We clean grease out of kitchen extract ducts and build our own field equipment.
We need a pipe cleaning crawler robot on wheels: it drives through the duct on a cable and blasts the wall with a turning jet of dry ice.

1. Quantity: 30 a year, for our own crews.
2. Ducts: round, 400 to 900 mm; rectangular, 250 to 900 mm high and at least 400 mm wide. In round ducts the jet should turn about the duct's middle.
3. It enters through hatches of 520 x 330 mm. One person lifts it: 25 kg at most, without hose and cable.
4. Our blasting machine gives 1 to 10 bar and up to 5 m3 of free air a minute, with 3 mm pellets, through a 19 mm hose with a G3/4 male end.
5. The jet pushes back with up to 50 N, in any direction round the duct. The crawler must neither rear up nor slide on greasy sheet.
6. At an advance of 20 mm/s, neighbouring passes of the jet lie no more than 25 mm apart.
7. It tows 15 m of blast hose and 30 m of cable, and drives at 6 m/min or faster between jobs. If it sticks, we drag it out backwards: allow 300 N at any one pulling point.
8. It runs from our control box: 24 V, up to five motor outputs with current limit and a five-second cut-off, one lamp output, and a cable with a 17-pin M17 plug, 3.6 A a pin.
9. The operator needs a lit picture in every duct.
10. Surroundings: grease, grit, pellets at -79 °C. IP54. Static from the blasting must drain to earth.
11. One person resets it for another duct size at the hatch within five minutes.
12. Our workshop is a small machining and welding shop. It has no moulds or press tools, and one fitter builds each machine.

# The design

Sizes are in mm. Heights are from the floor under the tyres.

**What the duct and the jet demand**

1. Three cases size the machine.
   - The 250 duct limits height.
   - The 900 duct asks for reach.
   - The 50 N jet acts far in front of the wheels. Pointing down, it lifts with 49 N at 376 ahead of the rear axle and pushes back with 9 N at 74 high: 49 x 0.376 + 9 x 0.074 = 19 N m trying to rear the crawler.

2. The cable's 17 pins settle what can be powered. Four wheel motors take 8, the nozzle's motor 2, the lamp 2, the camera 4 and earth 1. Nothing is left for a powered lift, and height changes only between ducts, so height is set by hand.

**Pulling the hose**

3. Each wheel has its own 24 V gearmotor, 1 N m steady and 2.5 peak at 20 rpm. On a 58 radius they pull 4 x 1 / 0.058 = 69 N. Two such motors with chains would pull 34 N, and the chains would run in grease. The crawler steers by skidding.

4. The motors lie back to back in two steel tubes, 42.4 across, which are also the axles' structure. Their shafts are offset by 7, so the tubes sit 7 below the wheel centres. A double-row bearing in each end cap carries the overhung wheel, and a lip seal and an O-ring close the cap. The stainless hub drives the steel rim through a 12 hexagon.

5. A 10 thick steel slab joins the tubes. Motor leads run inside it to a board in a pan underneath. Pan and ballast clear the floor by 21.

**Staying down under the jet**

6. The weight holds the front down with about 28 N m (22.5 kg, 0.127 m ahead of the rear axle). A steel plate of 174 x 144 x 25, about 3.7 kg, supplies 3.7 x 9.81 x 0.192 = 7 N m of that. Hose drag takes 69 x 0.036 = 2.5 N m, since the shackles sit only 36 high. Without the plate only about 28 - 7 - 19 = 2 N m would remain for it. A bar only 60 long, behind the front tube, would do for steady towing on the level. But with the arm fully up it would leave 19 - 16 = 3 N m, and the motors' peak pull of 4 x 2.5 / 0.058 = 172 N takes 172 x 0.036 = 6.2. So the plate runs on to the tyres' front, and a milled slot lets it pass under the tube. A longer wheelbase would help too, but skid turns already need an estimated 1.8 N m a wheel, of the motors' 2.5 peak, and that grows with wheelbase.

**Reaching the middle of the duct**

7. The nozzle's axis must travel from 136 to as high as possible. A vertical slide with 199 of travel, standing 21 off the floor, would leave 30 for its carriage in a 250 duct. An arm folds down instead. At 185 long, swinging from 12° below level to 60° above, it moves the axis from 136.5 to 335.

8. Two 6 mm steel bars straddle a slotted quadrant. An M8 lever clamps them at 55 from the pivot. A 150 N pull on the 78 lever gives about 7300 N, and two faces at 0.13 friction hold 7300 x 0.13 x 2 x 0.055 = 104 N m. Head weight and jet ask (52 + 49) x 0.185 = 19 N m.

9. A head tilted freely by hand could be left nose up, and the jet could drive it down. A level link beside the arm makes a parallelogram, so the head stays parallel to the duct. Its pins stand 40 above and 9 behind the arm's. At 60° that leaves a lever of 28, against 20 without the offset, so a head moment of 13 N m loads the link with about 470 N. A second clamp only takes out play.

10. A sideways jet twists the quadrant's foot with 49 x 0.37 = 18 N m, reversing every turn. Two 4 mm dowels 32 apart take it: 570 N each, 45 MPa in shear.

**Turning a frozen, pressurised pipe**

11. Pellets need a straight way, so a hollow stainless spindle of 16 bore lies on the axis and its motor beside it. A gear pair at this 57.5 spacing would need a sealed, greased case in the cold. A T5 belt, 16 wide on two 25-tooth pulleys, needs none.

12. One turn a second gives passes 20 apart at 20 mm/s. The motor gives 3 N m steadily. Even with all 0.7 kg of rotating pipework at 100 radius, imbalance takes 0.7 N m; the rest serves the seal and frost.

13. The belt pulls 3 / 0.0199 = 150 N, and 400 N in a jam at 8 N m. A bearing inside the motor pulley takes this on a fixed stub, which spares the gearbox. Open runs could catch a finger at the hatch, so a bent 1 mm steel sheet behind the pulley's carrier covers both. Gaps of about 3 let grit out and keep fingers off.

14. At 10 bar the air pushes the spindle forward with 1 N/mm2 x 491 mm2 = 490 N. A circlip on the spindle passes this to two 25 x 42 x 9 bearings, which a threaded front ring holds. A spring-energised PTFE seal runs on a hardened, renewable sleeve, with open air between seal and bearings.

15. The tube bends by 80° into an aluminium nozzle with a 6.5 throat, about twice a pellet. It passes an estimated 4.3 m3/min and pushes back with 47 N at 10 bar. Its sweep radius is 102.5, so in a 250 duct it turns between 34 and 239.

**Seeing, wiring and earthing**

16. A camera stands on a hand-set mast with 130 of travel. LEDs above the swivel have a hinged visor. The post comes off with two screws.

17. Panel sockets for nozzle motor, lamp and camera differ in coding or number of pins, so no plug enters another's socket. Head cables run in clips along the arm. Each wheel lead has slack in its tube, so a drive can be drawn out and unplugged. The hose is towed by a stocking grip on two shackles and rises to the head in a slack bow.

18. A sprung brush earths the spindle to its housing, and the hose's earth wire takes it on. The chassis is earthed through the cable.

**Making thirty a year**

- Flat steel parts (slab, counterweight, deck, arm bars, link, shelf, side bracket, belt guard): laser-cut, then drilled, milled or bent. Outlines cost no tooling.
- Round parts: turned from bar or pipe, with fits that must align cut in one set-up where a tool reaches them from one side.
- Electrical box, board pan and lamp housing: milled aluminium with inside corners a cutter can reach.
- Slab, tubes and lugs: welded, then the tubes' seats are bored, since welding pulls them.
- Bought: motors, bearings, seals, belt, pulleys, tyres, connectors, levers, hose tail, camera module.

**Building and servicing it**

1. Weld and bore the chassis, then coat it. Seal in the lead riser and mount the deck.
2. Fit the electrical box with its dowelled quadrant, and feed its leads down while the tubes are open.
3. Plug in the four drives and slide them into the tubes.
4. Fit the board from below, close the pan, add ballast and shackles.
5. Build the swivel. The belt goes on slack, then the flangeless spindle pulley slides under it. Once the inlet union is on, the belt guard follows, under the three screws that hold the belt's tension.
6. Mount the left arm bar, the head, the right arm bar, then link, post, camera and wheels.

The board is reached by removing the pan alone. For a front drive the counterweight comes off first, with four screws, since it covers the end caps' screws. A new belt is slower: belt guard, lamp, carrier, inlet union and spindle pulley must come off, and the level link must be unscrewed from the union.

**Check against the brief**

- 30 a year without moulds or press tools: met for the tools; the shop's hours for 30 have to be worked out. One fitter per machine: to be tested.
- Duct height 250: met. The lowered head stands 203.5 high with the post off; the hose's bow, estimated at 231, is to be tested.
- Round 400: met in a true, clean duct, where the camera clears the crown by about 8; dents and thick grease are to be tested.
- Jet in the middle of round ducts: met from 400 to about 720, missed above. In a 900 it turns about 95 low. A longer arm would reach, but lowered it puts the jet further forward, toward rearing. Question to the buyer: will 95 low do?
- Hatch: met, 462 x 296 against 520 x 330, with hose and cable unplugged; the camera cable's loop stands out about 50 further and gives way by hand.
- Mass: met as drawn, 22.5 kg, which leaves 2.5 kg for the low camera seat: to be weighed.
- Hose, air and pellets: G3/4 port met; air flow to be tested.
- Rearing: met on the level by calculation. Even with the arm fully up, 23 - 16 = 7 N m remain, enough for a pull of 7 / 0.036 = 194 N, and the motors' peak is 172. On a 6° rise with the arm up, the weight, its centre an estimated 0.15 m high, holds with 23 x cos 6° - 22.5 x 9.81 x 0.15 x sin 6° = 19.4 N m, and jet and hose take 16 + 2.5 = 18.5. That leaves only 0.9: to be tested. With the motors' peak pull, as in bends, it is missed there at 10 bar: 19.4 - 16 - 6.2 = -2.8 N m, and the front wheels lift. At 6 bar the jet takes only about 16 x 0.6 = 10, which leaves 19.4 - 10 - 6.2 = 3, so crews must turn the pressure down on such a rise, and this too waits for the buyer's answer on 6 bar. Sideways, with the arm up, the jet tips with 50 x 0.335 = 17 N m against about 25: met.
- Sliding: missed at 10 bar on greasy flat floors. At 20 kg they would need friction of 0.54 to 0.66, by estimate, and the machine's 22.5 kg lower that by only about a tenth; at 6 bar 0.28 is enough, so crews must turn the pressure down there. Greasy sheet gives an estimated 68 / (22.5 x 9.81) = 0.31, but the hose's 69 N alone uses that up, so with it in tow the crawler slips at 6 bar too: tyres with more grip must be found, and tested, before release. Question to the buyer: does 6 bar strip the grease there?
- Pass spacing: met, 20 mm of the 25 allowed. Steady creep at 20 mm/s: to be tested.
- Towing: missed, by estimate. The 69 N about equals the hose's estimated drag in a straight duct, and the cable's has to be added; bends use the motors' peak torque, and on greasy sheet the tyres may slip at 68 to 90 N. Unless hose and cable are fed in by hand, it needs stronger wheel motors as well as grip. A pull relief for the cable isn't in the model yet and has to be drawn.
- Speed: met, 7.3 m/min at rated speed, for the 6 asked.
- 300 N pull: met; the lug's eye sees 300 / (2 x 6.5 x 10) = 2.3 MPa, and the shackle is rated at 250 kg.
- Control box: met, 17 pins and five motors; the highest peak is 2.7 A, on pins for 3.6.
- Picture: missed in ducts under 350 high, where the post comes off and the crawler runs blind. The camera needs a second, low seat, whose place and view have to be worked out.
- IP54, cold and earthing: to be tested. The belt's runs are guarded, but the blast tube sweeps in the open, so it may turn only inside the duct; at the hatch the control box's stop button must be latched.
- Five-minute reset: to be tested; two levers and a thumb screw set it, and flat ducts under 350 add the post's two screws, the camera's plug and its move to the low seat.

**To do next**

1. Work out and draw the low camera seat; the model that follows doesn't have it, and its release waits for it.
2. Weigh the result against the 25 kg.
3. Put both questions to the buyer.
4. Settle the tyres' grip, the wheel motors' strength and the cable's pull relief.

design.py (build123d, millimetres) builds the pieces and their assembly, and ends with product, the parts list, where each made piece names the folder of its shop programs. Its other words: bodies: what moves as one, the first standing still; joins: how the copies of a body hold; joints: a tree, each at 0 in the pose drawn; after: joints that move first; holds_by: the pair that keeps a setting, or hand, or load; stops: copies that meet at the end of a range; loops: pins that close a linkage; couples: gears, screws, belts and cables; rolls: how it runs on the floor; cables: drawn only; order: each copy with the way it comes from, and how far; show: about six seconds of the product at work; along: threaded on before the wire is fixed; yearly: how many are made in a year; spec: the ratings, loads, sizes and flows of such a product; drives: what moves each axis; tools: tool points with their payload; tolerances: datums, sizes and fits that matter, by piece. Part 1 of 4:

FILE: design.py
"""Tethered four-wheel crawler that cleans ducts with a turning dry ice jet. It drives toward -y."""
import math

from build123d import *


# ---- Screw threads
PITCH = {3: 0.5, 4: 0.7, 5: 0.8, 6: 1, 8: 1.25}
CLEAR = {3: 3.4, 4: 4.5, 5: 5.5, 6: 6.6, 8: 8.5}
SINK = {d: 2.24 * d for d in PITCH}  # ISO 10642 heads
FINE, RELIEF = 1.5, 2.65  # pitch and relief groove of the glands', sockets' and tubes' threads
RING_PITCH, RING_RELIEF = 1, 2  # the same of the threaded rings
EDGE = 0.5  # usual chamfer
GASKET, SQUEEZED, GASKET_PLAY = 2, 1.3, 0.4  # closed-cell NBR sponge, drawn as cut; its rebates set the squeeze
BEARING_FIT, WELD_PLAY = 0.01, 0.8  # interference on a bearing's rings; what a hole is wider than its twin across a weld

# ---- Chassis
WHEELBASE = 210
AXLE_Z = 58
SHAFT_OFF = 7  # a wheel's shaft stands above the middle of its gearbox and tube
TUBE_D, TUBE_BORE, TUBE_L = 42.4, 35.2, 177
TUBE_Z = AXLE_Z - SHAFT_OFF
TUBE_SEAT, TUBE_SEAT_L = 37.4, 44.5  # takes the 37 mm gearbox
TUBE_MOUTH, TUBE_MOUTH_L, TUBE_LEAD = 38.2, 10, 1.5  # the cap's O-ring, 37.8 across, passes the screw holes free, and is squeezed by a 15 degree cone behind them
SLAB_W, SLAB_L, SLAB_T = 174, WHEELBASE - TUBE_D, 10
SLAB_Y, SLAB_TOP, SLAB_UNDER = WHEELBASE / 2, TUBE_Z + SLAB_T / 2, TUBE_Z - SLAB_T / 2
SLAB_THREAD = 5.6  # screws from below end blind in the slab
LEAD_HOLE, LEAD_X = 7.5, 5  # each passes a front motor's lead with its JST PH plug
LEAD_SLOT_W, LEAD_SLOT_H, LEAD_SLOT_L = 30, 6.5, 16  # passes the rear motors' and the sockets' leads with their plugs
LEAD_SLEEVE, SLOT_SLEEVE_L, SLOT_SLEEVE_T, SLEEVE_Y = (5, 7.4, 77), 15, 0.25, 16  # keep the leads off the tubes' edges
COVER_Y, COVER_W, COVER_L, COVER_H, COVER_R = 136, 136, 96, 25, 6  # a pan under the slab, over the board and all its plugs
COVER_WALL, COVER_FLOOR, COVER_FLANGE = 5, 2.5, 5.5
BAY_W, BAY_L = 102, COVER_L - 2 * COVER_WALL
COVER_REBATE_W, COVER_REBATE_L = 110, 92  # holds the gasket, so that the pan seats on the slab
COVER_SCREWS = [(x, y) for x in (-62, 62) for y in (-41, 0, 41)]
WELL_W, WELL_L, WELL_DEEP, WELL_R = 32, 18, 8.8, 5.5  # where the leads come down into the pan
WEIGHT_Y, WEIGHT_L, WEIGHT_T = 56, 60, 25  # keeps the front wheels down under the jet; so much of it lies under the slab
WEIGHT_NOSE, WEIGHT_SLOT, WEIGHT_SLOT_DEEP = 84, 49, 17.2  # from there it reaches forward to the tyres' front; the slot clears the front tube by 1
WEIGHT_SCREWS = [(x, y) for x in (-70, 70) for y in (-18, 18)]
WEIGHT_SINK_D, WEIGHT_SINK = 8, 17.5
LUG_T, LUG_FRONT, LUG_EYE, LUG_EYE_AT, LUG_RIM = 10, 14, 7, (32, -15), 10
SHACKLE_D, SHACKLE_W, SHACKLE_L = 6, 12, 22  # wire and pin, inner width and length

# ---- Wheel drive: distances from the robot's middle
MOTOR_X = 71.5  # gearbox face
GEARBOX_D, GEARBOX_L, WHEEL_CAN_D, WHEEL_CAN_L = 37, 26.5, 34.5, 30.8
BOSS_D, BOSS_L, SHAFT_D, SHAFT_L, SHAFT_FLAT = 12, 6, 6, 24, 2.5
PH_SOCKET, PH_NOSE, PH_GRIP = (6, 6, 4.8), (4.6, 5, 3.2), (5.8, 2, 4.5)  # JST PH, 2 pins: width, length, height
MOTOR_SCREWS = [(15.5 * math.cos(math.radians(a)), 15.5 * math.sin(math.radians(a))) for a in (30, 150, 270)]
CAP_L, CAP_D, CAP_FLANGE = 19, 37.3, 2
CAP_NECK, CAP_NECK_AT = TUBE_MOUTH - 0.2, 7.5  # fills the tube's mouth under the screws
CAP_GROOVE_D, CAP_GROOVE_W, CAP_GROOVE_AT = 35.8, 1.5, 2.5  # for an O-ring 35.5 x 1
CAP_SCREW_AT, CAP_SCREW_TURNS = 11, (240, 300)
CAP_SHOULDER_D, CAP_HOLE, SEAL_WASHER = 16.8, 3.2, 0.5
BOSS_PILOT, BOSS_PILOT_L = BOSS_D + 0.3, 5  # the bearing sleeve takes the gearbox's boss
WHEEL_BEARING = (10, 19, 7)  # 3800: its two rows bear the overhung wheel, which the gearbox's bush could not
WHEEL_SEAL, SEAL_LAND = (12, 19, 3), 11.9
HUB_GROOVE, HUB_GROOVE_W, HUB_GROOVE_AT, HUB_CLIP_T = 9.6, 1.1, 0.7, 1  # DIN 471
HUB_X = MOTOR_X + BOSS_L + 0.3
BEARING_X = HUB_X + HUB_GROOVE_AT + HUB_GROOVE_W
SEAL_X = MOTOR_X + CAP_L - WHEEL_SEAL[2]
HUB_AF, HUB_D, HUB_HEX_X, HUB_SEAT_X, HUB_END_X = 12, 13.2, 90.9, 114.5, 139
HUB_SCREW_X, HUB_BORE_L, HUB_THREAD_L = 93.1, 18.5, 15
HUB_ENTRY, HUB_ENTRY_L, HUB_PLAY = SHAFT_D + 0.1, 9.5, 0.02  # the bore is round so far, and only its last 9 (1.5 x its size) are broached
HUB_PILOT, HUB_CHIP_L, HUB_PILOT_L = 2 * SHAFT_FLAT, 29, 31  # 205 mm3 of room for the broach's 70 of chips, which are then drilled out
RIM_X, RIM_W, RIM_D, RIM_SEAT, RIM_LIP = 104, 44, 79, 74, 2.5
RIM_BACK, RIM_BACK_DEEP = 72, 2.5
RIM_DISH, RIM_STEP, RIM_WELL, RIM_WEB = 66, 6, 50, 22
HEX_CORNER = 1.5
TYRE_R, STUD_H, STUDS = 55, 3, 36
TYRE_IN_R, TYRE_OUT_R, TYRE_CROWN, TYRE_CHEEK = 7, 24, 29, 42
TYRE_WALL = 3
STUD_FOOT, STUD_TIP, BAR_TURN, BAR_H = 5, 3.2, 3.4, 2
# Rows of studs: radius of the tip, distance from the inner face, lean, every nth pitch, first pitch
STUD_ROWS = [(57.5, 5, -15, 2, 1), (AXLE_Z, 14, 0, 1, 0), (57.4, 25, 12, 2, 0), (55.8, 31, 24, 2, 1)]
TREAD_BARS = [[(47, -1), (60, -1), (60, 7), (53, 7), (53, 3), (47, 3)], [(43, 43), (43, 39), (49, 33.5), (56, 36), (48, 43)]]  # over the shoulders

# ---- Deck and electrical box
DECK_Z, DECK_T = 74, 5
DECK_FRONT, DECK_NOSE_W = 170, 128
DECK_SCREW_X, SPACER_Y, LUG_SCREW_Y = 55, 178, 238
SPACER_D, SPACER_FOOT, SPACER_FLARE = 9, 14, 2.5
RISER_D, RISER_BORE, RISER_COLLAR, RISER_DOWN, RISER_UP = 24, 20, 30, 7, 8  # from the rear tube's crown
RISER_PLAY, RISER_DECK_PLAY = 0.1, 1  # filled with sealant
BOX_W, BOX_L, BOX_H, BOX_R, BOX_FRONT = 180, 85, 25, 2, 185
BOX_Y, BOX_Z = BOX_FRONT + BOX_L / 2, DECK_Z + DECK_T
BOX_TOP = BOX_Z + BOX_H
ROOM_W, ROOM_L, ROOM_R, ROOF = 116, 75, 6, 6
PIER_W, PIER_L = 60, 19  # stands in the room under the post, whose screws end blind in it
REBATE_W, REBATE_L = 140, 81  # holds the gasket, so that the box seats on the deck
NOTCH, NOTCH_FLOOR, NOTCH_R = 13, 11, 5.5
WING_W, WING_L = 27, 66  # the box's sides are low behind its front ribs
BOX_SCREWS = [(x * (BOX_W - NOTCH) / 2, y * (BOX_L - NOTCH) / 2) for x in (-1, 1) for y in (-1, 1)]
SOCKET_D, TETHER_D, SOCKET_FLANGE, PLUG_L = 12, 16, 4, 36  # M12 x 1.5 and M16 x 1.5 panel threads of the connectors
SOCKETS = [(-48, y) for y in (-17, 5, 27)]  # spin motor, lamp, camera
# M8 contacts to IEC 61076-2-104, by their angles: 4 and 3 pins A-coded, 5 pins B-coded. No plug enters another's socket
CONTACTS = {"Spin": (53, 127, 196, 344), "Lamp": (0, 180, 270), "Camera": (30, 90, 150, 235, 305)}
CONTACT_R, CONTACT_D, CONTACT_L = 1.75, 1, 3
TETHER_X, TETHER_UP, TETHER_THREAD_L, TETHER_PILOT_L = 44, BOX_H / 2, 11.5, 14
BOARD_W, BOARD_L, BOARD_T, BOARD_GAP, BOARD_HOLE = 90, 56, 1.6, 3, 3.2  # it hangs under the slab, parts downward
BOARD_SCREWS = [(x, y) for x in (-41, 41) for y in (-24, 24)]
BOARD_Z = SLAB_UNDER - BOARD_GAP
# Plugs on the board, by reference: middle of the pin row, y forward
BOARD_PLUGS = {"J1": (27, -5), "J2": (-27, 18), "J3": (25, 18), "J4": (-27, -17), "J5": (25, -17), "J6": (-27, -5), "J7": (-27, 7), "J8": (-8, -3), "J9": (7, -3), "J10": (25, 7)}

# ---- Lift arm
PIVOT_Y, PIVOT_Z = 225, 129
ARM_L, ARM_H, ARM_T, ARM_GAP = 185, 30, 6, 20
LIFT, BEAK, BAR_RELIEF = 60, 16, 0.6  # the nozzle turns in the middle of round ducts of 400 to 720, and 95 under it in one of 900
DIP, SHELF_ROOM = 12, 2  # so far below level the head stands under 205, and the nozzle turns in a flat duct of 250
PIN_D, BUSH_D, BUSH_FLANGE, BUSH_LIP = 8, 10, 15, 1
PIN_L, PIN_GROOVE, PIN_GROOVE_W, PIN_CLIP_T = 41, 7.6, 0.9, 0.8  # DIN 471 grooves
PIN_COLLAR, PIN_COLLAR_T, PIN_SINK_D, PIN_SINK = 11, 3, 11.5, 3.2  # the collar seats in the arm base, and so centres the pin
PIN_ROOM = 1.1  # at each circlip: 0.5 for thick plate, 0.4 for three coats of powder, 0.2 for base and collar
PRESS, RUN = 0.03, 0.05  # interference and running play on a pin
SHANK_D, SLOT_R, SLOT_W = 9, 55, 9.4  # clamp studs' shanks and the quadrant
BASE_R, BASE_TURNS, BASE_FOOT = 66, (-20, 72), (-39, 13)
BASE_SCREWS = (-25, -10, 5)  # from the pivot
BASE_DOWELS = [(6, -32.5), (-6, -2.5)]  # from the pivot; they take the jet's twist, which reverses with each turn of the nozzle
DOWEL_D, DOWEL_L, DOWEL_HOLE, DOWEL_SEAT, DOWEL_PILOT, DOWEL_PILOT_L = 4, 12, 3.99, 7, 3.8, 7.5  # ISO 2338 m6; box and arm base are reamed together
ARM_SPACERS, ARM_SPACER_D = (95, 120), 14  # from the pivot
CLAMP_HEAD, CLAMP_HEAD_T, CLAMP_L, CLAMP_THREAD_L = 16, 4, 43, 12.5
WASHER_T = 1.6
FRICTION_DISC = (16, 30, 2)  # between head lug and bars
LEVER_SLANT, LEVER_L, LEVER_D, KNOB_D = 54, 67, 7, 11
CLIP_T, CLIP_W, CLIP_BORE, CLIP_RISE = 1, 12, 8, 12
TILT_Y = PIVOT_Y - ARM_L
# The level link and the arm make a parallelogram: the nozzle turns parallel to the duct at every height, and the jet can't drive the head down
LINK_AT, LINK_X, LINK_T, LINK_W, LINK_EYE = (9, 40), 25, 5, 10, 16  # its pins lie behind and above the arm's
LINK_PIN, LINK_FOOT, LINK_BORE, LINK_PLAY, LINK_EAR = 10, 14, 6.1, 0.3, 7.5

# ---- Blast head: distances along y
SWIVEL_Z = 175
SHELF_Z, SHELF_T, SHELF_W, SHELF_FRONT, SHELF_BACK = PIVOT_Z + ARM_H / 2, 5, 48, -82, 72
FLAT = SWIVEL_Z - SHELF_Z - SHELF_T  # the housings' seat, below the axis
LUG_FRONT_SCREW, UNION_SCREWS, HOUSING_SCREWS = 27, (51, 64), (-52, -40)
KEEL_W, KEEL_TOE = ARM_GAP - 2 * FRICTION_DISC[2], 6
KEEL = [(-59, KEEL_TOE), (-31, KEEL_TOE), (-20, 14), (25, 26), (34, ARM_H), (SHELF_BACK, ARM_H)]  # the head lug's depth under the shelf
LUG_SINK_D, LUG_SINK = 10, 17
HOUSING_D, HOUSING_FRONT, HOUSING_BACK = 54, -74, -12
SPINDLE_BEARING = (25, 42, 9)  # 6905
BEARING_BACKS = (-57, -26)
CLIP_ROOM, CLIP_ROOM_L, HOUSING_BORE, SPIGOT_D, SPIGOT_L = 38, 3, 27, 31, 9
HOUSING_STEP, HOUSING_STEP_L = 20.5, 8.5  # bridges the side bracket's foot
PLATE_SCREWS = [(19.5 * math.cos(math.radians(a)), 19.5 * math.sin(math.radians(a))) for a in (45, 135, 225, 315)]
BRUSH_Y, BRUSH_D, BRUSH_L, BRUSH_TIP, BRUSH_HEAD, BRUSH_SINK = -18, 6, 10, 3, 8, 3  # earths the spindle
RING_D, RING_T, RING_THREAD, RING_L, RING_BORE = 51, 6, 45, 8, 36.6
RING_PINS = (225, 315)  # for a pin spanner
NOSE_D, NOSE_FRONT, NOSE_SCREW_Y, SHOULDER_D, SHOULDER_L = 36, -89, -83.5, 29.5, 2
NOSE_STEP_D, NOSE_STEP_L = 31, 2
SPINDLE_BACK, BORE, SPINDLE_TAIL = 42, 16, 24.97  # the bearings slip over the tail
TRACK_BORE, TRACK_L, TRACK_LEAD, TRACK_LEAD_L = 20, 18, 0.6, 2  # a hard sleeve on the tail is the seal's track
SPINDLE_GROOVE, SPINDLE_GROOVE_W, SPINDLE_CLIP_T = 23.9, 1.3, 1.2  # DIN 471
SPINDLE_FLAT, SPINDLE_FLAT_L = 11.5, 8
OUTER_SPACER, INNER_SPACER = (38, 41.8), (25.1, 29.5)
SPACER_WAIST, SPACER_LAND = 40.4, 1.8  # clears the tips of the housing's screws
# T5-240. Its back clears lantern and guard by 3 and the carrier by 2.5, twice its teeth's height, so that grit passes
BELT_PITCH, BELT_TEETH, BELT_W, PULLEY_TEETH = 5, 48, 16, 25
PITCH_R = PULLEY_TEETH * BELT_PITCH / (2 * math.pi)
CAN_X = -(BELT_TEETH - PULLEY_TEETH) * BELT_PITCH / 2
BELT_Y, PULLEY_FACE, PULLEY_FLANGE, PULLEY_FLANGE_T = 14, 18, 43, 1.5
MOTOR_HUB, SPINDLE_HUB, PULLEY_SCREW_AT = (22, 8), (36, 7), 3.5  # the pulleys' hubs: diameter and length; the spindle's passes inside the belt's teeth
MOTOR_PULLEY_Y, PULLEY_Y = (BELT_Y - PULLEY_FACE / 2 - hub[1] for hub in (MOTOR_HUB, SPINDLE_HUB))
MOTOR_PULLEY_SCREWS = (90, 180)  # on the shaft's flat, and across it
# The belt pulls with 150 N, and 400 in a jam. A 6900 bearing in its plane takes that (1270 N static); the gearbox, good for 60 N, is left with under 20
PULLEY_BEARING, PULLEY_BEARING_Y, PULLEY_RELIEF = (10, 22, 6), BELT_Y - 2, (18, 1)
PLATE_T, PLATE_WAIST = 6, (-HOUSING_STEP, 24)  # the waist covers the belt in front
PLATE_BACK = HOUSING_BACK + PLATE_T
SPIN_SINK, BELT_TAKE_UP = 3, 1  # flange, motor, can and carrier slide as one in the plate's slots
SPIN_Y = PLATE_BACK - SPIN_SINK
FLANGE_GUIDE, FLANGE_RIM, FLANGE_T, FLANGE_RING, FLANGE_RING_H, FLANGE_BORE = 37, 2, 2.5, 40, 4.5, 12
CARRIER_BACK, CARRIER_BORE, CARRIER_END = 32, 46, 6
CARRIER_NOTCH, CARRIER_NOTCH_R = (2, 13), 5.5  # corners of the ways for the belt's two runs; grit falls through the lower one onto the belt guard's lip, and leaves by the gaps round it
BELT_ROOM = 2 * PITCH_R + 7  # height of the lantern's window, and of the belt guard inside
GUARD_T, GUARD_R, GUARD_FRONT = 1, 1, -3  # sheet, inner radius, and how far forward its lips reach
GUARD_LIPS, GUARD_FOOT, GUARD_ROUND = (3, 42), 44, 28  # ends of the lips from the can's axis, height on the carrier, radius round the lantern
GUARD_NOTCH = (34.5, 5)  # clears the side bracket's foot
STUB_D, STUB_HEAD, STUB_HEAD_T, STUB_FLOAT = 12, 15, 2, 0.5
SPIN_D, SPIN_L, SPIN_BOSS, SPIN_BOSS_L, SPIN_SHAFT, SPIN_SHAFT_L, SPIN_FLAT, TAG_L = 36, 96.5, 22, 2.5, 8, 20, 3, 6
SPIN_SCREWS = [(14 * math.cos(math.radians(a)), 14 * math.sin(math.radians(a))) for a in (45, 135, 225, 315)]
CAN_D, CAN_L, CAN_BORE, CAN_END = 58, 108, 46, 3
CAN_SCREWS = [(26 * math.cos(math.radians(a)), 26 * math.sin(math.radians(a))) for a in (0, 135, 225)]
GLAND_D, GLAND_H, GLAND_SEAT = 12, 19, 17  # M12 x 1.5 glands
CAN_GLAND_AT, CAN_GLAND_TURN, CAN_GLAND_R = 83, -42, 27.5
LANTERN_FRONT, LANTERN_BACK, LANTERN_BORE, LANTERN_WALL = PLATE_BACK, 40, 47.5, 3.5
LANTERN_FLAT, LANTERN_STEP_L, LANTERN_WINDOW, LANTERN_WINDOW_X = FLAT - 0.4, 6.5, 20, -3  # clear of shelf, side bracket and belt
LANTERN_SCREW_Y, LANTERN_SCREW_TURNS = 36, (30, 90, 150)
UNION_FRONT, UNION_BACK, UNION_BORE, UNION_SIDE = 28, 71, 25.5, 24
UNION_SEAL, SEAL_FLANGE, SEAL_FLANGE_T = (25, 30, 3.6), 34, 0.85  # the groove of a flanged seal; the cover clamps the flange from 1 to this
PORT_D, PORT_PITCH, PORT_L, PORT_WASHER = 26.44, 1.814, 16, 2  # G3/4 to ISO 228, for a stud to DIN 3852-2 on its sealing ring
PORT_DEEP, PORT_RELIEF = 15, 3  # the stud ends 1 short of the floor, so that no pellet lodges between them
SEAL_COVER_T, SEAL_COVER_D, SEAL_COVER_BORE = 3, 47, 26
SEAL_SCREWS = PLATE_SCREWS
HOSE_D, HOSE_NECK, HOSE_R, HOSE_BEND, HOSE_TURN, FERRULE_L = 28, 15, 25, 45, 115, 30  # leads the hose up, past level link and post
GRIP_Y, GRIP_L, GRIP_D, BRIDLE_D = 580, 140, 30, 3  # the stocking by which the hose is towed, and its wire ropes
BLAST_D, BLAST_THREAD_L, BLAST_STRAIGHT, BLAST_R, BLAST_BEND, BLAST_TAIL = 22, 15, 45, 35, 80, 37
NOZZLE_D, NOZZLE_L, NOZZLE_BARREL, NOZZLE_TIP, NOZZLE_TURN = 32, 51, 21, 19, 191
NOZZLE_AF, NOZZLE_FLAT_AT, NOZZLE_FLAT_L = 28, 12, 10
THROAT, THROAT_FROM, THROAT_TO, NOZZLE_EXIT = 6.5, 24, 28, 9.1  # at 10 bar it passes 4.3 m3 of air a minute and pushes back with 47 N

# ---- Lamp
BRACKET_T, BRACKET_X, BRACKET_END, BRACKET_FOOT_W, BRACKET_KNEE = 5, 46, -22, 20, 14
BRACKET_R = 5  # inner radius
BRACKET_SCREWS = (-15, 15)  # beside the keel, so that the lamp comes off alone
LAMP_W, LAMP_H, LAMP_DEEP, LAMP_R, LAMP_FRONT, LAMP_Z = 84, 36, 36, 10, -20, 203
LAMP_X = BRACKET_X - BRACKET_T - LAMP_W / 2
LAMP_SCREWS = [(27, 9), (27, 27)]  # behind its front, above its underside
WINDOW_W, WINDOW_H, WINDOW_T, WINDOW_R, WINDOW_UP = 78, 23, 2, 4, 13
LED_ROOM_W, LED_ROOM_H, LED_ROOM_DEEP = 73, 19, 9
LED_BOARD_W, LED_BOARD_H, LED_SCREWS = 70, 16, (-31, 31)
LAMP_PAD_W, LAMP_PAD_L, LAMP_PAD_H, LAMP_PAD_R, LAMP_PAD_AT = 22, 12, 2, 2, 28  # a low boss on its top, behind the open visor
BLANK_SCREW = (-19, 26)  # closes a spare thread: from its middle, behind its front
VISOR_T, VISOR_R, VISOR_SIDE, VISOR_CORNER, VISOR_PIVOT, VISOR_HOLE, VISOR_GAP, VISOR_SHOULDER = 1.2, 1, 17, 5, 9, 5.3, 1, 3
VISOR_W = LAMP_W + BRACKET_T + 2 * VISOR_GAP  # inside
VISOR_X = LAMP_X + BRACKET_T / 2
VISOR_Y, VISOR_Z = LAMP_FRONT + VISOR_PIVOT, LAMP_Z + LAMP_H - VISOR_PIVOT

# ---- Camera post: it clears a round duct of 400, and comes off with two screws for flat ducts under 350
POST_Y, POST_D, POST_WALL, POST_L, POST_SCREW_DOWN = 255, 25, 2.3, 178, 12
FOOT_W, FOOT_L, FOOT_T, FOOT_SCREW_X, FOOT_HOLE, FOOT_DRAIN = 62, 30, 6, 23, 6, 6
POST_Z = BOX_TOP + FOOT_T
POST_BOSS_D, POST_BOSS_L, POST_BOSS_AT, THUMB_L = 10, 8, 10.4, 12
MAST_D, MAST_L, MAST_TRAVEL = 20, 216, 130
MAST_HEAD_D, MAST_AF, MAST_HEAD = 28, 22, 12
KEYWAY_W, KEYWAY_DEEP = 5.4, 1.5  # for the thumb screw's tip
BOOM_Z = POST_Z + MAST_L - MAST_HEAD
BOOM_D, BOOM_L, SLEEVE_D, SLEEVE_L = 17, 62, 21, 32
BOOM_BORE, BOOM_THREAD, BOOM_THREAD_L = 7, 14, 10
CAMERA_D, CAMERA_AT, CAMERA_FACE, NECK_D, NECK_L, NECK_R, NECK_THREAD_L = 52, 60, 17, 24, 26, 12, 13
BEZEL_D, BEZEL_T, BEZEL_THREAD, BEZEL_L, BEZEL_BORE = 38, 3, 34, 7, 26
PANE_D, PANE_T, PANE_SEAL = 31.7, 2, 1.6
MODULE_D, MODULE_L = 26, 24
CAMERA_Y = POST_Y - MAST_AF / 2 - BOOM_L
CAMERA_L = CAMERA_AT + CAMERA_FACE

UP = (Align.CENTER, Align.CENTER, Align.MIN)
DOWN = (Align.CENTER, Align.CENTER, Align.MAX)


# ---- Features that many pieces share
def polar(r, turn):
    return r * math.cos(math.radians(turn)), r * math.sin(math.radians(turn))


def facing(origin, z, x=None):
    """A place whose z points along z."""
    return Plane(origin=origin, z_dir=z, x_dir=x).location


def radial(r, turn, z):
    """A place on a round face about Z that looks outward."""
    return facing((*polar(r, turn), z), (*polar(1, turn), 0), (0, 0, 1))


def turned(*corners):
    """Half section about Z through corners (diameter, z), or (diameter, z, chamfer)."""
    with BuildSketch(Plane.XZ) as section:
        Polygon(*[(d / 2, z) for d, z, *_ in corners], align=None)
        for d, z, *size in corners:
            if size:
                chamfer(section.vertices().sort_by_distance((d / 2, z, 0))[0], size[0])
    return section.sketch


def hole(d, depth):
    Cylinder(d / 2, depth, align=DOWN, mode=Mode.SUBTRACT)


def tapped(d, depth):
    """Blind thread, drilled three pitches deeper."""
    hole(d, depth)
    hole(d - PITCH[d], depth + 3 * PITCH[d])


def sunk(d, depth):
    """Countersunk clearance hole."""
    hole(CLEAR[d], depth)
    Cone(CLEAR[d] / 2, SINK[d] / 2, (SINK[d] - CLEAR[d]) / 2, align=DOWN, mode=Mode.SUBTRACT)


def mouth(d, size=EDGE):
    """Lead-in of a bore."""
    Cone(d / 2, d / 2 + size, size, align=DOWN, mode=Mode.SUBTRACT)


def hexagon(af):
    with BuildSketch() as section:
        RegularPolygon(af / 2, 6, major_radius=False)
    return section.sketch


def bush(bore, d, length, edge=0.3):
    with BuildPart() as ring:
        revolve(turned((bore, 0, edge), (d, 0, edge), (d, length, edge), (bore, length, edge)), Axis.Z)
    return ring.part


# ---- Chassis
WELLS = [(0, COVER_Y - SLAB_Y + side * (BAY_L - WELL_L) / 2) for side in (-1, 1)]
SLAB_SCREWS = [(x, at + y - SLAB_Y, -SLAB_T) for at, screws in ((COVER_Y, COVER_SCREWS), (WEIGHT_Y, WEIGHT_SCREWS)) for x, y in screws]
SLAB_BOARD_SCREWS = [(x, COVER_Y + y - SLAB_Y, -SLAB_T) for x, y in BOARD_SCREWS]
LEAD_HOLES = [facing((x, -SLAB_L / 2, -SLAB_T / 2), (0, -1, 0)) for x in (-LEAD_X, LEAD_X)]


def make_chassis_slab():
    with BuildPart() as slab:
        Box(SLAB_W, SLAB_L, SLAB_T, align=DOWN)
        with BuildSketch(Plane.XY.offset(-SLAB_T)):
            with Locations(*WELLS):
                RectangleRounded(WELL_W, WELL_L, WELL_R)
        extrude(amount=WELL_DEEP, mode=Mode.SUBTRACT)
        with Locations(*LEAD_HOLES):
            hole(LEAD_HOLE, SLAB_L / 2 + WELLS[0][1])
        with BuildSketch(Plane(facing((0, SLAB_L / 2, -SLAB_T / 2), (0, 1, 0), (1, 0, 0)))):
            SlotOverall(LEAD_SLOT_W, LEAD_SLOT_H)
        extrude(amount=-LEAD_SLOT_L, mode=Mode.SUBTRACT)
        for size, places in ((4, SLAB_SCREWS), (3, SLAB_BOARD_SCREWS)):
            with Locations(*[facing(at, (0, 0, -1)) for at in places]):
                tapped(size, SLAB_THREAD)
        with Locations(*[(x, SPACER_Y - SLAB_Y) for x in (-DECK_SCREW_X, DECK_SCREW_X)]):
            hole(5, SLAB_T)
    return slab.part


def axle_tube():
    end, cone, seat = TUBE_L / 2, TUBE_L / 2 - TUBE_MOUTH_L, TUBE_L / 2 - TUBE_SEAT_L
    half = [(TUBE_D, end, 0.3), (TUBE_MOUTH, end, EDGE), (TUBE_MOUTH, cone), (TUBE_SEAT, cone - TUBE_LEAD), (TUBE_SEAT, seat), (TUBE_BORE, seat)]
    with BuildPart() as tube:
        revolve(turned(*half, *[(d, -z, *edge) for d, z, *edge in half[::-1]]), Axis.Z)
        with Locations(*[radial(TUBE_D / 2, turn, side * (MOTOR_X + CAP_SCREW_AT)) for turn in CAP_SCREW_TURNS for side in (-1, 1)]):
            sunk(3, 5)
    return tube.part


def make_front_axle_tube():
    with BuildPart() as tube:
        add(axle_tube())
        with Locations(*[radial(TUBE_D / 2, 0, x) for x in (-LEAD_X, LEAD_X)]):
            hole(LEAD_HOLE + WELD_PLAY, TUBE_D / 2)
    return tube.part


def make_rear_axle_tube():
    with BuildPart() as tube:
        add(axle_tube())
        with BuildSketch(Plane(radial(TUBE_D / 2, 180, 0))):
            SlotOverall(LEAD_SLOT_W + WELD_PLAY, LEAD_SLOT_H + WELD_PLAY)
        extrude(amount=-TUBE_D / 2, mode=Mode.SUBTRACT)
        with Locations(radial(TUBE_D / 2, 90, 0)):
            hole(RISER_D, TUBE_D / 2)
    return tube.part


def make_deck_lug():
    """Carries the deck behind the rear tube. Its eye lies low, so that hose, tether and retrieval line don't rear the robot."""
    top, back, low = DECK_Z - TUBE_Z, LUG_EYE_AT[0] + LUG_RIM, LUG_EYE_AT[1] - LUG_RIM
    with BuildPart() as lug:
        with BuildSketch() as outline:
            Polygon((LUG_FRONT, LUG_EYE_AT[1]), (LUG_FRONT + LUG_RIM, low), (back, low), (back, top), (LUG_FRONT, top), align=None)
            fillet(outline.vertices().sort_by_distance((back, low, 0))[0], LUG_RIM)
            Circle(TUBE_D / 2, mode=Mode.SUBTRACT)
            with Locations(LUG_EYE_AT):
                Circle(LUG_EYE / 2, mode=Mode.SUBTRACT)
        extrude(amount=LUG_T)
        with Locations(facing((LUG_SCREW_Y - WHEELBASE, top, LUG_T / 2), (0, 1, 0))):
            tapped(5, 9)
    return lug.part


def make_shackle():
    """Its pin lies along z, and the bow points along x."""
    leg, straight = (SHACKLE_W + SHACKLE_D) / 2, SHACKLE_L + (SHACKLE_D - SHACKLE_W) / 2
    with BuildPart() as bow:
        with BuildLine(Plane.XZ) as way:
            start = Line((0, -leg), (straight, -leg))
            JernArc(start @ 1, start % 1, leg, 180)
            Line((straight, leg), (0, leg))
        with BuildSketch(Plane.YZ):
            with Locations((0, -leg)):
                Circle(SHACKLE_D / 2 - 0.1)
        sweep(path=way.wire())
        with Locations((0, 0, -leg), (0, 0, leg)):
            Cylinder(SHACKLE_D, SHACKLE_D)
        with Locations((0, 0, leg + SHACKLE_D / 2)):
            hole(SHACKLE_D, 2 * leg + SHACKLE_D)
            hole(CLEAR[SHACKLE_D], leg)
    return bow.part


def make_shackle_pin():
    with BuildPart() as pin:
        revolve(turned((0, -SHACKLE_W - 2 * SHACKLE_D), (SHACKLE_D, -SHACKLE_W - 2 * SHACKLE_D, EDGE), (SHACKLE_D, 0), (10, 0), (10, 2), (0, 2)), Axis.Z)
        Box(9, 3, 10, align=UP)
    return pin.part


def make_slot_sleeve():
    with BuildPart() as sleeve:
        with BuildSketch():
            SlotOverall(LEAD_SLOT_W - 0.1, LEAD_SLOT_H - 0.1)
            offset(amount=-SLOT_SLEEVE_T, mode=Mode.SUBTRACT)
        extrude(amount=SLOT_SLEEVE_L)
    return sleeve.part


def cover_outline():
    with BuildSketch() as outline:
        RectangleRounded(COVER_W, COVER_L, COVER_R)
        RectangleRounded(BAY_W, BAY_L, COVER_R, mode=Mode.SUBTRACT)
        with Locations(*COVER_SCREWS):
            Circle(CLEAR[4] / 2, mode=Mode.SUBTRACT)
    return outline.sketch


def make_bottom_cover():
    """A pan that hangs from z = 0."""
    with BuildPart() as pan:
        extrude(cover_outline(), -COVER_FLANGE)
        Box(BAY_W + 2 * COVER_WALL, COVER_L, COVER_H, align=DOWN)
        with BuildSketch():
            RectangleRounded(BAY_W, BAY_L, COVER_R)
        extrude(amount=COVER_FLOOR - COVER_H, mode=Mode.SUBTRACT)
        with BuildSketch():
            RectangleRounded(COVER_REBATE_W, COVER_REBATE_L, COVER_R)
        extrude(amount=-SQUEEZED, mode=Mode.SUBTRACT)
    return pan.part


def make_bottom_gasket():
    with BuildPart() as gasket:
        with BuildSketch():
            RectangleRounded(COVER_REBATE_W - GASKET_PLAY, COVER_REBATE_L - GASKET_PLAY, COVER_R)
            RectangleRounded(BAY_W, BAY_L, COVER_R, mode=Mode.SUBTRACT)
        extrude(amount=GASKET)
    return gasket.part


def make_counterweight():
    """Slotted plate, which lies along z; y is up, and x = 0 is the middle of its seat under the slab."""
    with BuildPart() as weight:
        with Locations((WEIGHT_L / 2, 0, 0)):
            Box(WEIGHT_L + WEIGHT_NOSE, WEIGHT_T, SLAB_W, align=(Align.MAX, Align.CENTER, Align.CENTER))
        with Locations((-WEIGHT_L / 2, WEIGHT_T / 2, 0)):
            Box(WEIGHT_SLOT, 2 * WEIGHT_SLOT_DEEP, SLAB_W, align=(Align.MAX, Align.CENTER, Align.CENTER), mode=Mode.SUBTRACT)
        with Locations(*[facing((y, -WEIGHT_T / 2, x), (0, -1, 0)) for x, y in WEIGHT_SCREWS]):
            hole(CLEAR[4], WEIGHT_T)
            hole(WEIGHT_SINK_D, WEIGHT_SINK)
    return weight.part


# ---- Wheel drive
BEARING_SLEEVE_L = BEARING_X - MOTOR_X
BEARING_SEAT_L = BEARING_SLEEVE_L + WHEEL_BEARING[2]


def make_end_cap():
    """The bearing goes in from the motor's side, against a shoulder; the seal from the wheel's side."""
    neck, groove_end = CAP_L - CAP_FLANGE, CAP_GROOVE_AT + CAP_GROOVE_W
    with BuildPart() as cap:
        revolve(turned((0, 0), (CAP_D, 0, EDGE), (CAP_D, CAP_GROOVE_AT), (CAP_GROOVE_D, CAP_GROOVE_AT), (CAP_GROOVE_D, groove_end),
                       (CAP_D, groove_end), (CAP_D, CAP_NECK_AT), (CAP_NECK, CAP_NECK_AT + EDGE), (CAP_NECK, neck), (TUBE_D, neck), (TUBE_D, CAP_L, EDGE), (0, CAP_L)), Axis.Z)
        for end, out, d, depth in ((0, -1, WHEEL_BEARING[1], BEARING_SEAT_L), (CAP_L, 1, WHEEL_SEAL[1], WHEEL_SEAL[2])):
            with Locations(facing((0, SHAFT_OFF, end), (0, 0, out))):
                hole(d - BEARING_FIT, depth)
                mouth(d - BEARING_FIT, 0.3)
        with Locations((0, SHAFT_OFF, CAP_L)):
            hole(CAP_SHOULDER_D, CAP_L)
        with Locations(*[(x, y, CAP_L) for x, y in MOTOR_SCREWS]):
            hole(CAP_HOLE, CAP_L)
        with Locations(*[radial(CAP_NECK / 2, turn, CAP_SCREW_AT) for turn in CAP_SCREW_TURNS]):
            tapped(3, 7)
    return cap.part


def make_bearing_sleeve():
    """The gearbox presses it against the wheel bearing's outer ring."""
    d = WHEEL_BEARING[1] - 2 * RUN
    with BuildPart() as sleeve:
        revolve(turned((BOSS_PILOT, 0), (d, 0), (d, BEARING_SLEEVE_L, 0.3), (CAP_SHOULDER_D, BEARING_SLEEVE_L), (CAP_SHOULDER_D, BOSS_PILOT_L), (BOSS_PILOT, BOSS_PILOT_L)), Axis.Z)
    return sleeve.part


def hub_bore():
    """The D of the motor's shaft."""
    with BuildSketch() as section:
        Circle((SHAFT_D + HUB_PLAY) / 2)
        with Locations((0, SHAFT_FLAT + HUB_PLAY / 2)):
            Rectangle(SHAFT_D, SHAFT_D, align=(Align.CENTER, Align.MIN), mode=Mode.SUBTRACT)
    return section.sketch


def make_hub():
    """Its D bore takes the torque, and the set screw the play; shoulder and circlip hold it in the bearing."""
    hex_at, seat, end = HUB_HEX_X - HUB_X, HUB_SEAT_X - HUB_X, HUB_END_X - HUB_X
    journal, start = WHEEL_BEARING[0] + BEARING_FIT, BEARING_X - HUB_X
    land = start + WHEEL_BEARING[2]
    with BuildPart() as hub:
        revolve(turned((HUB_PILOT, 0), (journal, 0, 0.2), (journal, HUB_GROOVE_AT), (HUB_GROOVE, HUB_GROOVE_AT), (HUB_GROOVE, start), (journal, start),
                       (journal, land), (SEAL_LAND, land, 0.3), (SEAL_LAND, hex_at),
                       (HUB_D, hex_at), (HUB_D, seat, EDGE), (8, seat), (8, end, 0.8), (0, end), (0, HUB_PILOT_L + 0.3 * HUB_PILOT), (HUB_PILOT, HUB_PILOT_L)), Axis.Z)
        extrude(hub_bore(), HUB_BORE_L, mode=Mode.SUBTRACT)
        with Locations(facing((0, 0, 0), (0, 0, -1))):
            hole(HUB_ENTRY, HUB_ENTRY_L)
            mouth(HUB_ENTRY, 0.3)
        with Locations(facing((0, 0, HUB_ENTRY_L), (0, 0, -1))):
            Cone(HUB_PILOT / 2, HUB_ENTRY / 2, 0.3, align=DOWN, mode=Mode.SUBTRACT)
        extrude(hexagon(HUB_AF), end, mode=Mode.INTERSECT)
        with Locations(radial(HUB_AF / 2, 90, HUB_SCREW_X - HUB_X)):
            hole(4, HUB_AF / 2)
    return hub.part


def make_rim():
    step = RIM_W - RIM_STEP
    with BuildPart() as rim:
        revolve(turned((CLEAR[8], RIM_BACK_DEEP), (RIM_BACK - 2 * RIM_BACK_DEEP, RIM_BACK_DEEP), (RIM_BACK, 0), (RIM_D, 0, EDGE), (RIM_D, RIM_LIP), (RIM_SEAT, RIM_LIP),
                       (RIM_SEAT, RIM_W - RIM_LIP), (RIM_D, RIM_W - RIM_LIP), (RIM_D, RIM_W, EDGE), (RIM_DISH, RIM_W, 1), (RIM_DISH, step),
                       (RIM_WELL + 6, step), (RIM_WELL, RIM_WEB), (CLEAR[8], RIM_WEB)), Axis.Z)
        with BuildSketch() as drive:
            add(hexagon(HUB_AF + 0.1))
            fillet(drive.vertices(), HEX_CORNER)
        extrude(amount=HUB_SEAT_X - RIM_X, mode=Mode.SUBTRACT)
    return rim.part


def tyre_section(inset):
    """The carcass between the rim's lips, less inset all round. Its outer shoulder slopes, to lie against a round duct."""
    lip, top, face, bead = RIM_D / 2 + 0.2, TYRE_R - inset, RIM_W - 0.5 - inset, RIM_LIP + max(inset, 0)
    with BuildSketch(Plane.XZ) as section:
        Polygon((lip, 0.5 + inset), (top, 0.5 + inset), (top, TYRE_CROWN - inset * 0.4), (TYRE_CHEEK - inset * 0.4, face), (lip, face), align=None)
        fillet(section.vertices().sort_by_distance((top, TYRE_CROWN, 0))[0], TYRE_OUT_R - inset)
        fillet(section.vertices().sort_by_distance((top, 0, 0))[0], TYRE_IN_R - inset)
        Polygon((RIM_SEAT / 2, bead), (lip, bead), (lip, RIM_W - bead), (RIM_SEAT / 2, RIM_W - bead), align=None)
    return section.sketch


def make_tyre():
    with BuildPart() as tyre:
        revolve(tyre_section(0), Axis.Z)
        for window in TREAD_BARS:
            with BuildSketch(Plane.XZ.rotated((0, 0, -BAR_TURN / 2))) as outline:
                add(Plane.XZ.to_local_coords(tyre_section(-BAR_H)))
                Polygon(*window, align=None, mode=Mode.INTERSECT)
            bar = revolve(outline.sketch, Axis.Z, BAR_TURN, mode=Mode.PRIVATE)
            with PolarLocations(0, STUDS // 2):
                add(bar)
        with Locations(*[radial(r, 360 * k / STUDS, z) * Rot(0, lean, 0) for r, z, lean, every, first in STUD_ROWS for k in range(first, STUDS, every)]):
            Cone(STUD_FOOT / 2, STUD_TIP / 2, STUD_H + 1.2, align=DOWN)
        revolve(tyre_section(TYRE_WALL), Axis.Z, mode=Mode.SUBTRACT)
    return tyre.part


def make_tyre_foam():
    with BuildPart() as foam:
        revolve(tyre_section(TYRE_WALL), Axis.Z)
    return foam.part


MOTOR_SOCKET = facing((0, 2 - SHAFT_OFF, -GEARBOX_L - WHEEL_CAN_L - PH_SOCKET[2] / 2), (0, 1, 0), (1, 0, 0))  # its mouth, on the motor's back


def make_wheel_motor():
    with BuildPart() as motor:
        with Locations((0, -SHAFT_OFF)):
            Cylinder(GEARBOX_D / 2, GEARBOX_L, align=DOWN)
            Cylinder(WHEEL_CAN_D / 2, GEARBOX_L + WHEEL_CAN_L, align=DOWN)
            with Locations(*MOTOR_SCREWS):
                hole(3, 3.5)
        Cylinder(BOSS_D / 2, BOSS_L, align=UP)
        with Locations((0, 0, BOSS_L)):
            hole(SHAFT_D + 0.04, 2 * BOSS_L)
        with Locations(MOTOR_SOCKET):
            Box(PH_SOCKET[0], PH_SOCKET[2], PH_SOCKET[1], align=DOWN)
            Box(PH_NOSE[0], PH_NOSE[2], PH_NOSE[1], align=DOWN, mode=Mode.SUBTRACT)
    return motor.part


def make_motor_plug():
    with BuildPart() as plug:
        Box(PH_NOSE[0] + PRESS, PH_NOSE[2] + PRESS, PH_NOSE[1], align=DOWN)
        Box(PH_GRIP[0], PH_GRIP[2], PH_GRIP[1], align=UP)
    return plug.part


def motor_shaft(d, start, length, flat, flat_from):
    with BuildPart() as shaft:
        revolve(turned((0, start), (d, start), (d, length, 0.3), (0, length)), Axis.Z)
        with Locations((0, flat, flat_from)):
            Box(d, d, length, align=(Align.CENTER, Align.MIN, Align.MIN), mode=Mode.SUBTRACT)
    return shaft.part


def make_wheel_motor_shaft():
    return motor_shaft(SHAFT_D, -BOSS_L, SHAFT_L, SHAFT_FLAT, BOSS_L)


# ---- Deck and electrical box
def make_deck_spacer():
    with BuildPart() as spacer:
        revolve(turned((CLEAR[5], 0), (SPACER_FOOT, 0), (SPACER_FOOT, 1), (SPACER_D, 1 + SPACER_FLARE), (SPACER_D, DECK_Z - SLAB_TOP), (CLEAR[5], DECK_Z - SLAB_TOP)), Axis.Z)
    return spacer.part


DECK_SCREWS = [(x, y - BOX_Y) for y in (SPACER_Y, LUG_SCREW_Y) for x in (-DECK_SCREW_X, DECK_SCREW_X)]


def deck_outline():
    w, front, nose = BOX_W / 2, -BOX_L / 2 - 2, DECK_FRONT - BOX_Y
    with BuildSketch() as outline:
        Polygon((-DECK_NOSE_W / 2, nose), (DECK_NOSE_W / 2, nose), (w, front), (w, BOX_L / 2), (-w, BOX_L / 2), (-w, front), align=None)
        fillet(outline.vertices(), BOX_R)
        with Locations((0, WHEELBASE - BOX_Y)):
            Circle((RISER_D + RISER_DECK_PLAY) / 2, mode=Mode.SUBTRACT)
    return outline.sketch


def make_deck():
    with BuildPart() as deck:
        extrude(deck_outline(), DECK_T)
        with Locations((0, 0, DECK_T)):
            with Locations(*DECK_SCREWS):
                sunk(5, DECK_T)
            with Locations(*BOX_SCREWS):
                hole(5, DECK_T)
    return deck.part


RISER_Z = TUBE_Z + TUBE_D / 2


def make_riser_bush():
    """Sealed into the rear tube while that lies open; the deck is then bedded on its collar and sealed round it from above."""
    d, collar = RISER_D - RISER_PLAY, DECK_Z - RISER_Z
    with BuildPart() as riser:
        revolve(turned((RISER_BORE, -RISER_DOWN, EDGE), (d, -RISER_DOWN, EDGE), (d, 0), (RISER_COLLAR, 0), (RISER_COLLAR, collar), (d, collar),
                       (d, RISER_UP, EDGE), (RISER_BORE, RISER_UP, EDGE)), Axis.Z)
    return riser.part


def make_box_gasket():
    with BuildPart() as gasket:
        with BuildSketch():
            RectangleRounded(REBATE_W - GASKET_PLAY, REBATE_L - GASKET_PLAY, ROOM_R)
            RectangleRounded(ROOM_W, ROOM_L, ROOM_R, mode=Mode.SUBTRACT)
        extrude(amount=GASKET)
    return gasket.part


ROOF_BASE_SCREWS = [(0, PIVOT_Y + y - BOX_Y) for y in BASE_SCREWS]
ROOF_DOWELS = [(x, PIVOT_Y + y - BOX_Y) for x, y in BASE_DOWELS]
ROOF_POST_SCREWS = [(x, POST_Y - BOX_Y) for x in (-FOOT_SCREW_X, FOOT_SCREW_X)]


def make_electrical_box():
    with BuildPart() as box:
        with BuildSketch():
            RectangleRounded(BOX_W, BOX_L, BOX_R)
        extrude(amount=BOX_H)
        with BuildSketch() as room:
            Rectangle(ROOM_W, ROOM_L)
            with Locations((0, ROOM_L / 2)):
                Rectangle(PIER_W, 2 * PIER_L, mode=Mode.SUBTRACT)
            fillet(room.vertices(), ROOM_R)
        extrude(amount=BOX_H - ROOF, mode=Mode.SUBTRACT)
        with BuildSketch():
            RectangleRounded(REBATE_W, REBATE_L, ROOM_R)
        extrude(amount=SQUEEZED, mode=Mode.SUBTRACT)
        with BuildSketch(Plane.XY.offset(NOTCH_FLOOR)):
            with Locations(*[(side * BOX_W / 2, -BOX_L / 2) for side in (-1, 1)]):
                RectangleRounded(2 * NOTCH, 2 * NOTCH, NOTCH_R)
            with Locations(*[(side * BOX_W / 2, BOX_L / 2) for side in (-1, 1)]):
                RectangleRounded(2 * WING_W, 2 * WING_L, NOTCH_R)
        extrude(amount=BOX_H, mode=Mode.SUBTRACT)
        with Locations((0, 0, BOX_H)):
            with Locations(*BOX_SCREWS):
                hole(CLEAR[5], BOX_H)
            with Locations(*SOCKETS):
                hole(SOCKET_D, ROOF)
            with Locations(*ROOF_DOWELS):
                hole(DOWEL_HOLE, ROOF)
            with Locations(*ROOF_POST_SCREWS):
                tapped(5, 10.5)
        with Locations(*[facing((x, y, BOX_H - ROOF), (0, 0, -1)) for x, y in ROOF_BASE_SCREWS]):
            sunk(6, ROOF)
        with Locations(facing((TETHER_X, BOX_L / 2, TETHER_UP), (0, 1, 0))):
            hole(TETHER_D, TETHER_THREAD_L)
            hole(TETHER_D - FINE, TETHER_PILOT_L)
    return box.part


def make_distribution_board():
    with BuildPart() as board:
        with BuildSketch():
            Rectangle(BOARD_W, BOARD_L)
            with Locations(*BOARD_SCREWS):
                Circle(BOARD_HOLE / 2, mode=Mode.SUBTRACT)
        extrude(amount=BOARD_T)
    return board.part


# ---- Lift arm: flat pieces lie with x to the rear and y up, about the pivot
BASE_DOWEL_HOLES = [facing((y, BOX_TOP - PIVOT_Z, ARM_GAP / 2 + x), (0, -1, 0)) for x, y in BASE_DOWELS]

def make_arm_base():
    foot = BOX_TOP - PIVOT_Z
    low, high = (polar(BASE_R, 180 - turn) for turn in BASE_TURNS)
    play = math.degrees((SLOT_W - SHANK_D + RUN) / 2 / SLOT_R)  # the stud meets the slot's ends at -DIP and LIFT
    with BuildPart() as base:
        with BuildSketch() as outline:
            with BuildLine():
                Polyline(low, (BASE_FOOT[0], foot), (BASE_FOOT[1], foot), (LINK_AT[0] + LINK_EAR, LINK_AT[1] + LINK_EAR), high)
                RadiusArc(high, low, -BASE_R)
            make_face()
            fillet(outline.vertices().filter_by(lambda v: v.Y > foot + 1), 5)
            with BuildLine() as way:
                CenterArc((0, 0), SLOT_R, 180 - LIFT + play, LIFT + DIP - 2 * play)
            SlotArc(way.wire(), SLOT_W, mode=Mode.SUBTRACT)
            Circle(PIN_D / 2, mode=Mode.SUBTRACT)
        extrude(amount=ARM_GAP)
        with Locations((0, 0, ARM_GAP - PIN_SINK)):
            mouth(PIN_D)
        with Locations((0, 0, ARM_GAP)):
            hole(PIN_SINK_D, PIN_SINK)
            with Locations(LINK_AT):
                hole(6, ARM_GAP)
        with Locations(*[facing((x, foot, ARM_GAP / 2), (0, -1, 0)) for x in BASE_SCREWS]):
            tapped(6, 13)
        with Locations(*BASE_DOWEL_HOLES):
            hole(DOWEL_HOLE, DOWEL_SEAT)
            hole(DOWEL_PILOT, DOWEL_PILOT_L)
            with Locations((0, 0, -DOWEL_PILOT_L)):
                Cone(0, DOWEL_PILOT / 2, 0.3 * DOWEL_PILOT, align=DOWN, mode=Mode.SUBTRACT)
    return base.part


def arm_outline():
    """The shelf meets the notch in the top edge when the arm is down by DIP, and the beak when it is up by LIFT; between, it runs clear."""
    r, nose = ARM_H / 2, Vector(-ARM_L, 0)
    eye = [nose + Vector(*polar(r - BAR_RELIEF, turn)) for turn in (90 - DIP, 90 + LIFT)]
    notch = [nose + Vector(*polar(r, 90 - DIP)) + Vector(*polar(along, -DIP)) for along in (SHELF_BACK - TILT_Y + SHELF_ROOM, BEAK)]
    beak = [nose + Vector(*polar(r, 90 + LIFT)) + Vector(*polar(along, 180 + LIFT)) for along in (BEAK / 2, BEAK)]
    with BuildSketch() as outline:
        with BuildLine():
            Polyline((0, r), (notch[0].X + r - notch[0].Y, r), *notch, eye[0])
            RadiusArc(*eye, BAR_RELIEF - r)
            Polyline(eye[1], *beak, (-ARM_L - r, -r), (0, -r))
            ThreePointArc((0, -r), (r, 0), (0, r))
        make_face()
        fillet(outline.vertices().filter_by(lambda v: v.X < -ARM_L and v.Y < beak[1].Y + 1), 3)
        fillet(outline.vertices().sort_by_distance(notch[0])[0], 3)
    return outline.sketch


ARM_PINS = [(0, BUSH_D), (-SLOT_R, SHANK_D), (-ARM_L, SHANK_D)]


def make_arm_bar():
    with BuildPart() as bar:
        extrude(arm_outline(), ARM_T, dir=(0, 0, 1))
        for x, d in ARM_PINS + [(-x, CLEAR[5]) for x in ARM_SPACERS]:
            with Locations((x, 0, ARM_T)):
                hole(d, ARM_T)
    return bar.part


def link_outline():
    with BuildSketch() as outline:
        Rectangle(ARM_L, LINK_W, align=(Align.MAX, Align.CENTER))
        with Locations((0, 0), (-ARM_L, 0)):
            Circle(LINK_EYE / 2)
        fillet(outline.vertices().filter_by(lambda v: abs(v.Y) > 1), LINK_EYE / 2)
    return outline.sketch


def make_level_link():
    with BuildPart() as link:
        extrude(link_outline(), LINK_T)
        with Locations((0, 0, LINK_T), (-ARM_L, 0, LINK_T)):
            hole(LINK_PIN, LINK_T)
    return link.part


def link_bush(seat):
    """Screwed to the face at x = seat; the link turns on its journal."""
    foot = LINK_X - seat
    end = foot + LINK_T + LINK_PLAY
    with BuildPart() as part:
        revolve(turned((LINK_BORE, 0), (LINK_FOOT, 0), (LINK_FOOT, foot), (LINK_PIN - RUN, foot), (LINK_PIN - RUN, end, 0.3), (LINK_BORE, end)), Axis.Z)
    return part.part


def make_front_link_bush():
    return link_bush(UNION_SIDE)


def make_rear_link_bush():
    return link_bush(ARM_GAP / 2)


def make_arm_spacer():
    return bush(5, ARM_SPACER_D, ARM_GAP, EDGE)


PIN_GROOVE_AT = ARM_GAP / 2 + ARM_T + BUSH_LIP + PIN_ROOM


def make_pivot_pin():
    end, groove, seat = PIN_L / 2, PIN_GROOVE_AT, ARM_GAP / 2 - PIN_SINK
    collar = [(PIN_D - RUN, seat), (PIN_COLLAR, seat), (PIN_COLLAR, seat + PIN_COLLAR_T), (PIN_D - RUN, seat + PIN_COLLAR_T)]
    half = [(PIN_D - RUN, groove), (PIN_GROOVE, groove), (PIN_GROOVE, groove + PIN_GROOVE_W),
            (PIN_D - RUN, groove + PIN_GROOVE_W), (PIN_D - RUN, end, EDGE), (0, end)]
    with BuildPart() as pin:
        revolve(turned(*collar, *half, *[(d, -z, *edge) for d, z, *edge in half[::-1]]), Axis.Z)
    return pin.part


def make_clamp_stud():
    """Its seat under the head is knurled."""
    thread = CLAMP_L - CLAMP_THREAD_L
    with BuildPart() as stud:
        revolve(turned((0, -CLAMP_HEAD_T), (CLAMP_HEAD, -CLAMP_HEAD_T, 1), (CLAMP_HEAD, 0), (SHANK_D + PRESS, 0), (SHANK_D + PRESS, ARM_T - EDGE), (SHANK_D - RUN, ARM_T),
                       (SHANK_D - RUN, thread - EDGE), (8, thread), (8, CLAMP_L, 0.8), (0, CLAMP_L)), Axis.Z)
    return stud.part


LEVER_END = Pos(0, 0, 3) * Rot(0, LEVER_SLANT, 0) * Pos(0, 0, LEVER_L)


def make_tension_lever():
    """M8 hub with a slanted rod."""
    with BuildPart() as lever:
        revolve(turned((8, 0), (17, 0), (20, 3), (20, 8), (12, 14), (0, 14), (0, 12), (8, 12)), Axis.Z)
        with Locations(LEVER_END):
            Cylinder(LEVER_D / 2, LEVER_L - 8, align=DOWN)
    return lever.part


def make_lever_knob():
    with BuildPart() as knob:
        with Locations((0, 0, KNOB_D / 20)):
            Sphere(KNOB_D / 2)
        hole(LEVER_D, KNOB_D)
    return knob.part


def make_clamping_lever():
    """Adjustable lever M8 x 78."""
    with BuildPart() as lever:
        revolve(turned((8, 0), (16, 0), (16, 5.5), (22, 5.5), (22, 20), (17, 31, 1.5), (0, 31), (0, 15), (8, 15)), Axis.Z)
        with BuildSketch(Plane.YZ.offset(4)):
            with Locations((0, 23)):
                RectangleRounded(14, 10, 3)
        with BuildSketch(Plane.YZ.offset(78)):
            with Locations((0, 43.5)):
                RectangleRounded(11, 7, 3)
        loft()
    return lever.part


def make_cable_clip():
    with BuildPart() as clip:
        with BuildSketch(Plane.YZ):
            with Locations((CLIP_RISE, CLIP_BORE / 2 + CLIP_T)):
                Circle(CLIP_BORE / 2 + CLIP_T)
            Polygon((-6, 0), (CLIP_RISE, 0), (CLIP_RISE, CLIP_T), (-6, CLIP_T), align=None)
            with Locations((CLIP_RISE, CLIP_BORE / 2 + CLIP_T)):
                Circle(CLIP_BORE / 2, mode=Mode.SUBTRACT)
        extrude(amount=CLIP_W / 2, both=True)
        with Locations((0, 0, CLIP_T)):
            hole(CLEAR[5], CLIP_T)
    return clip.part


# ---- Blast head: round pieces lie with z forward from their rear face and y up
SHELF_BRACKET_SCREWS = [(x, LAMP_FRONT + BRACKET_FOOT_W / 2) for x in BRACKET_SCREWS]


def shelf_outline():
    with BuildSketch() as outline:
        with Locations((0, (SHELF_FRONT + SHELF_BACK) / 2)):
            RectangleRounded(SHELF_W, SHELF_BACK - SHELF_FRONT, 2)
        with Locations(*[(0, y) for y in UNION_SCREWS + HOUSING_SCREWS]):
            Circle(CLEAR[5] / 2, mode=Mode.SUBTRACT)
    return outline.sketch


def make_head_shelf():
    with BuildPart() as shelf:
        extrude(shelf_outline(), SHELF_T)
        with Locations(*[facing((x, y, 0), (0, 0, -1)) for x, y in SHELF_BRACKET_SCREWS]):
            sunk(5, SHELF_T)
        with Locations((0, LUG_FRONT_SCREW, SHELF_T)):
            hole(5, SHELF_T)
    return shelf.part


LUG_SCREWS = [y - TILT_Y for y in (LUG_FRONT_SCREW, *UNION_SCREWS)]


KEEL_SCREWS = [(y - TILT_Y, ARM_H / 2 - KEEL_TOE, KEEL_W / 2) for y in HOUSING_SCREWS]


def make_head_lug():
    """Runs forward as a keel, which stiffens the shelf under the swivel."""
    r = ARM_H / 2
    underside = [(y - TILT_Y, r - depth) for y, depth in KEEL]
    with BuildPart() as lug:
        with BuildSketch() as outline:
            Polygon((underside[0][0], r), *underside, (underside[-1][0], r), align=None)
            fillet(outline.vertices().sort_by_distance((*underside[1], 0))[0], 8)
            fillet(outline.vertices().group_by(Axis.X)[-1], 1.5)
            Circle(SHANK_D / 2, mode=Mode.SUBTRACT)
        extrude(amount=KEEL_W)
        with Locations((0, 0, KEEL_W)):
            mouth(SHANK_D)
        with Locations(*[facing((x, -r, KEEL_W / 2), (0, -1, 0)) for x in LUG_SCREWS]):
            hole(CLEAR[5], ARM_H)
            hole(LUG_SINK_D, LUG_SINK)
        with Locations(*[facing(at, (0, -1, 0)) for at in KEEL_SCREWS]):
            sunk(5, KEEL_TOE)
    return lug.part
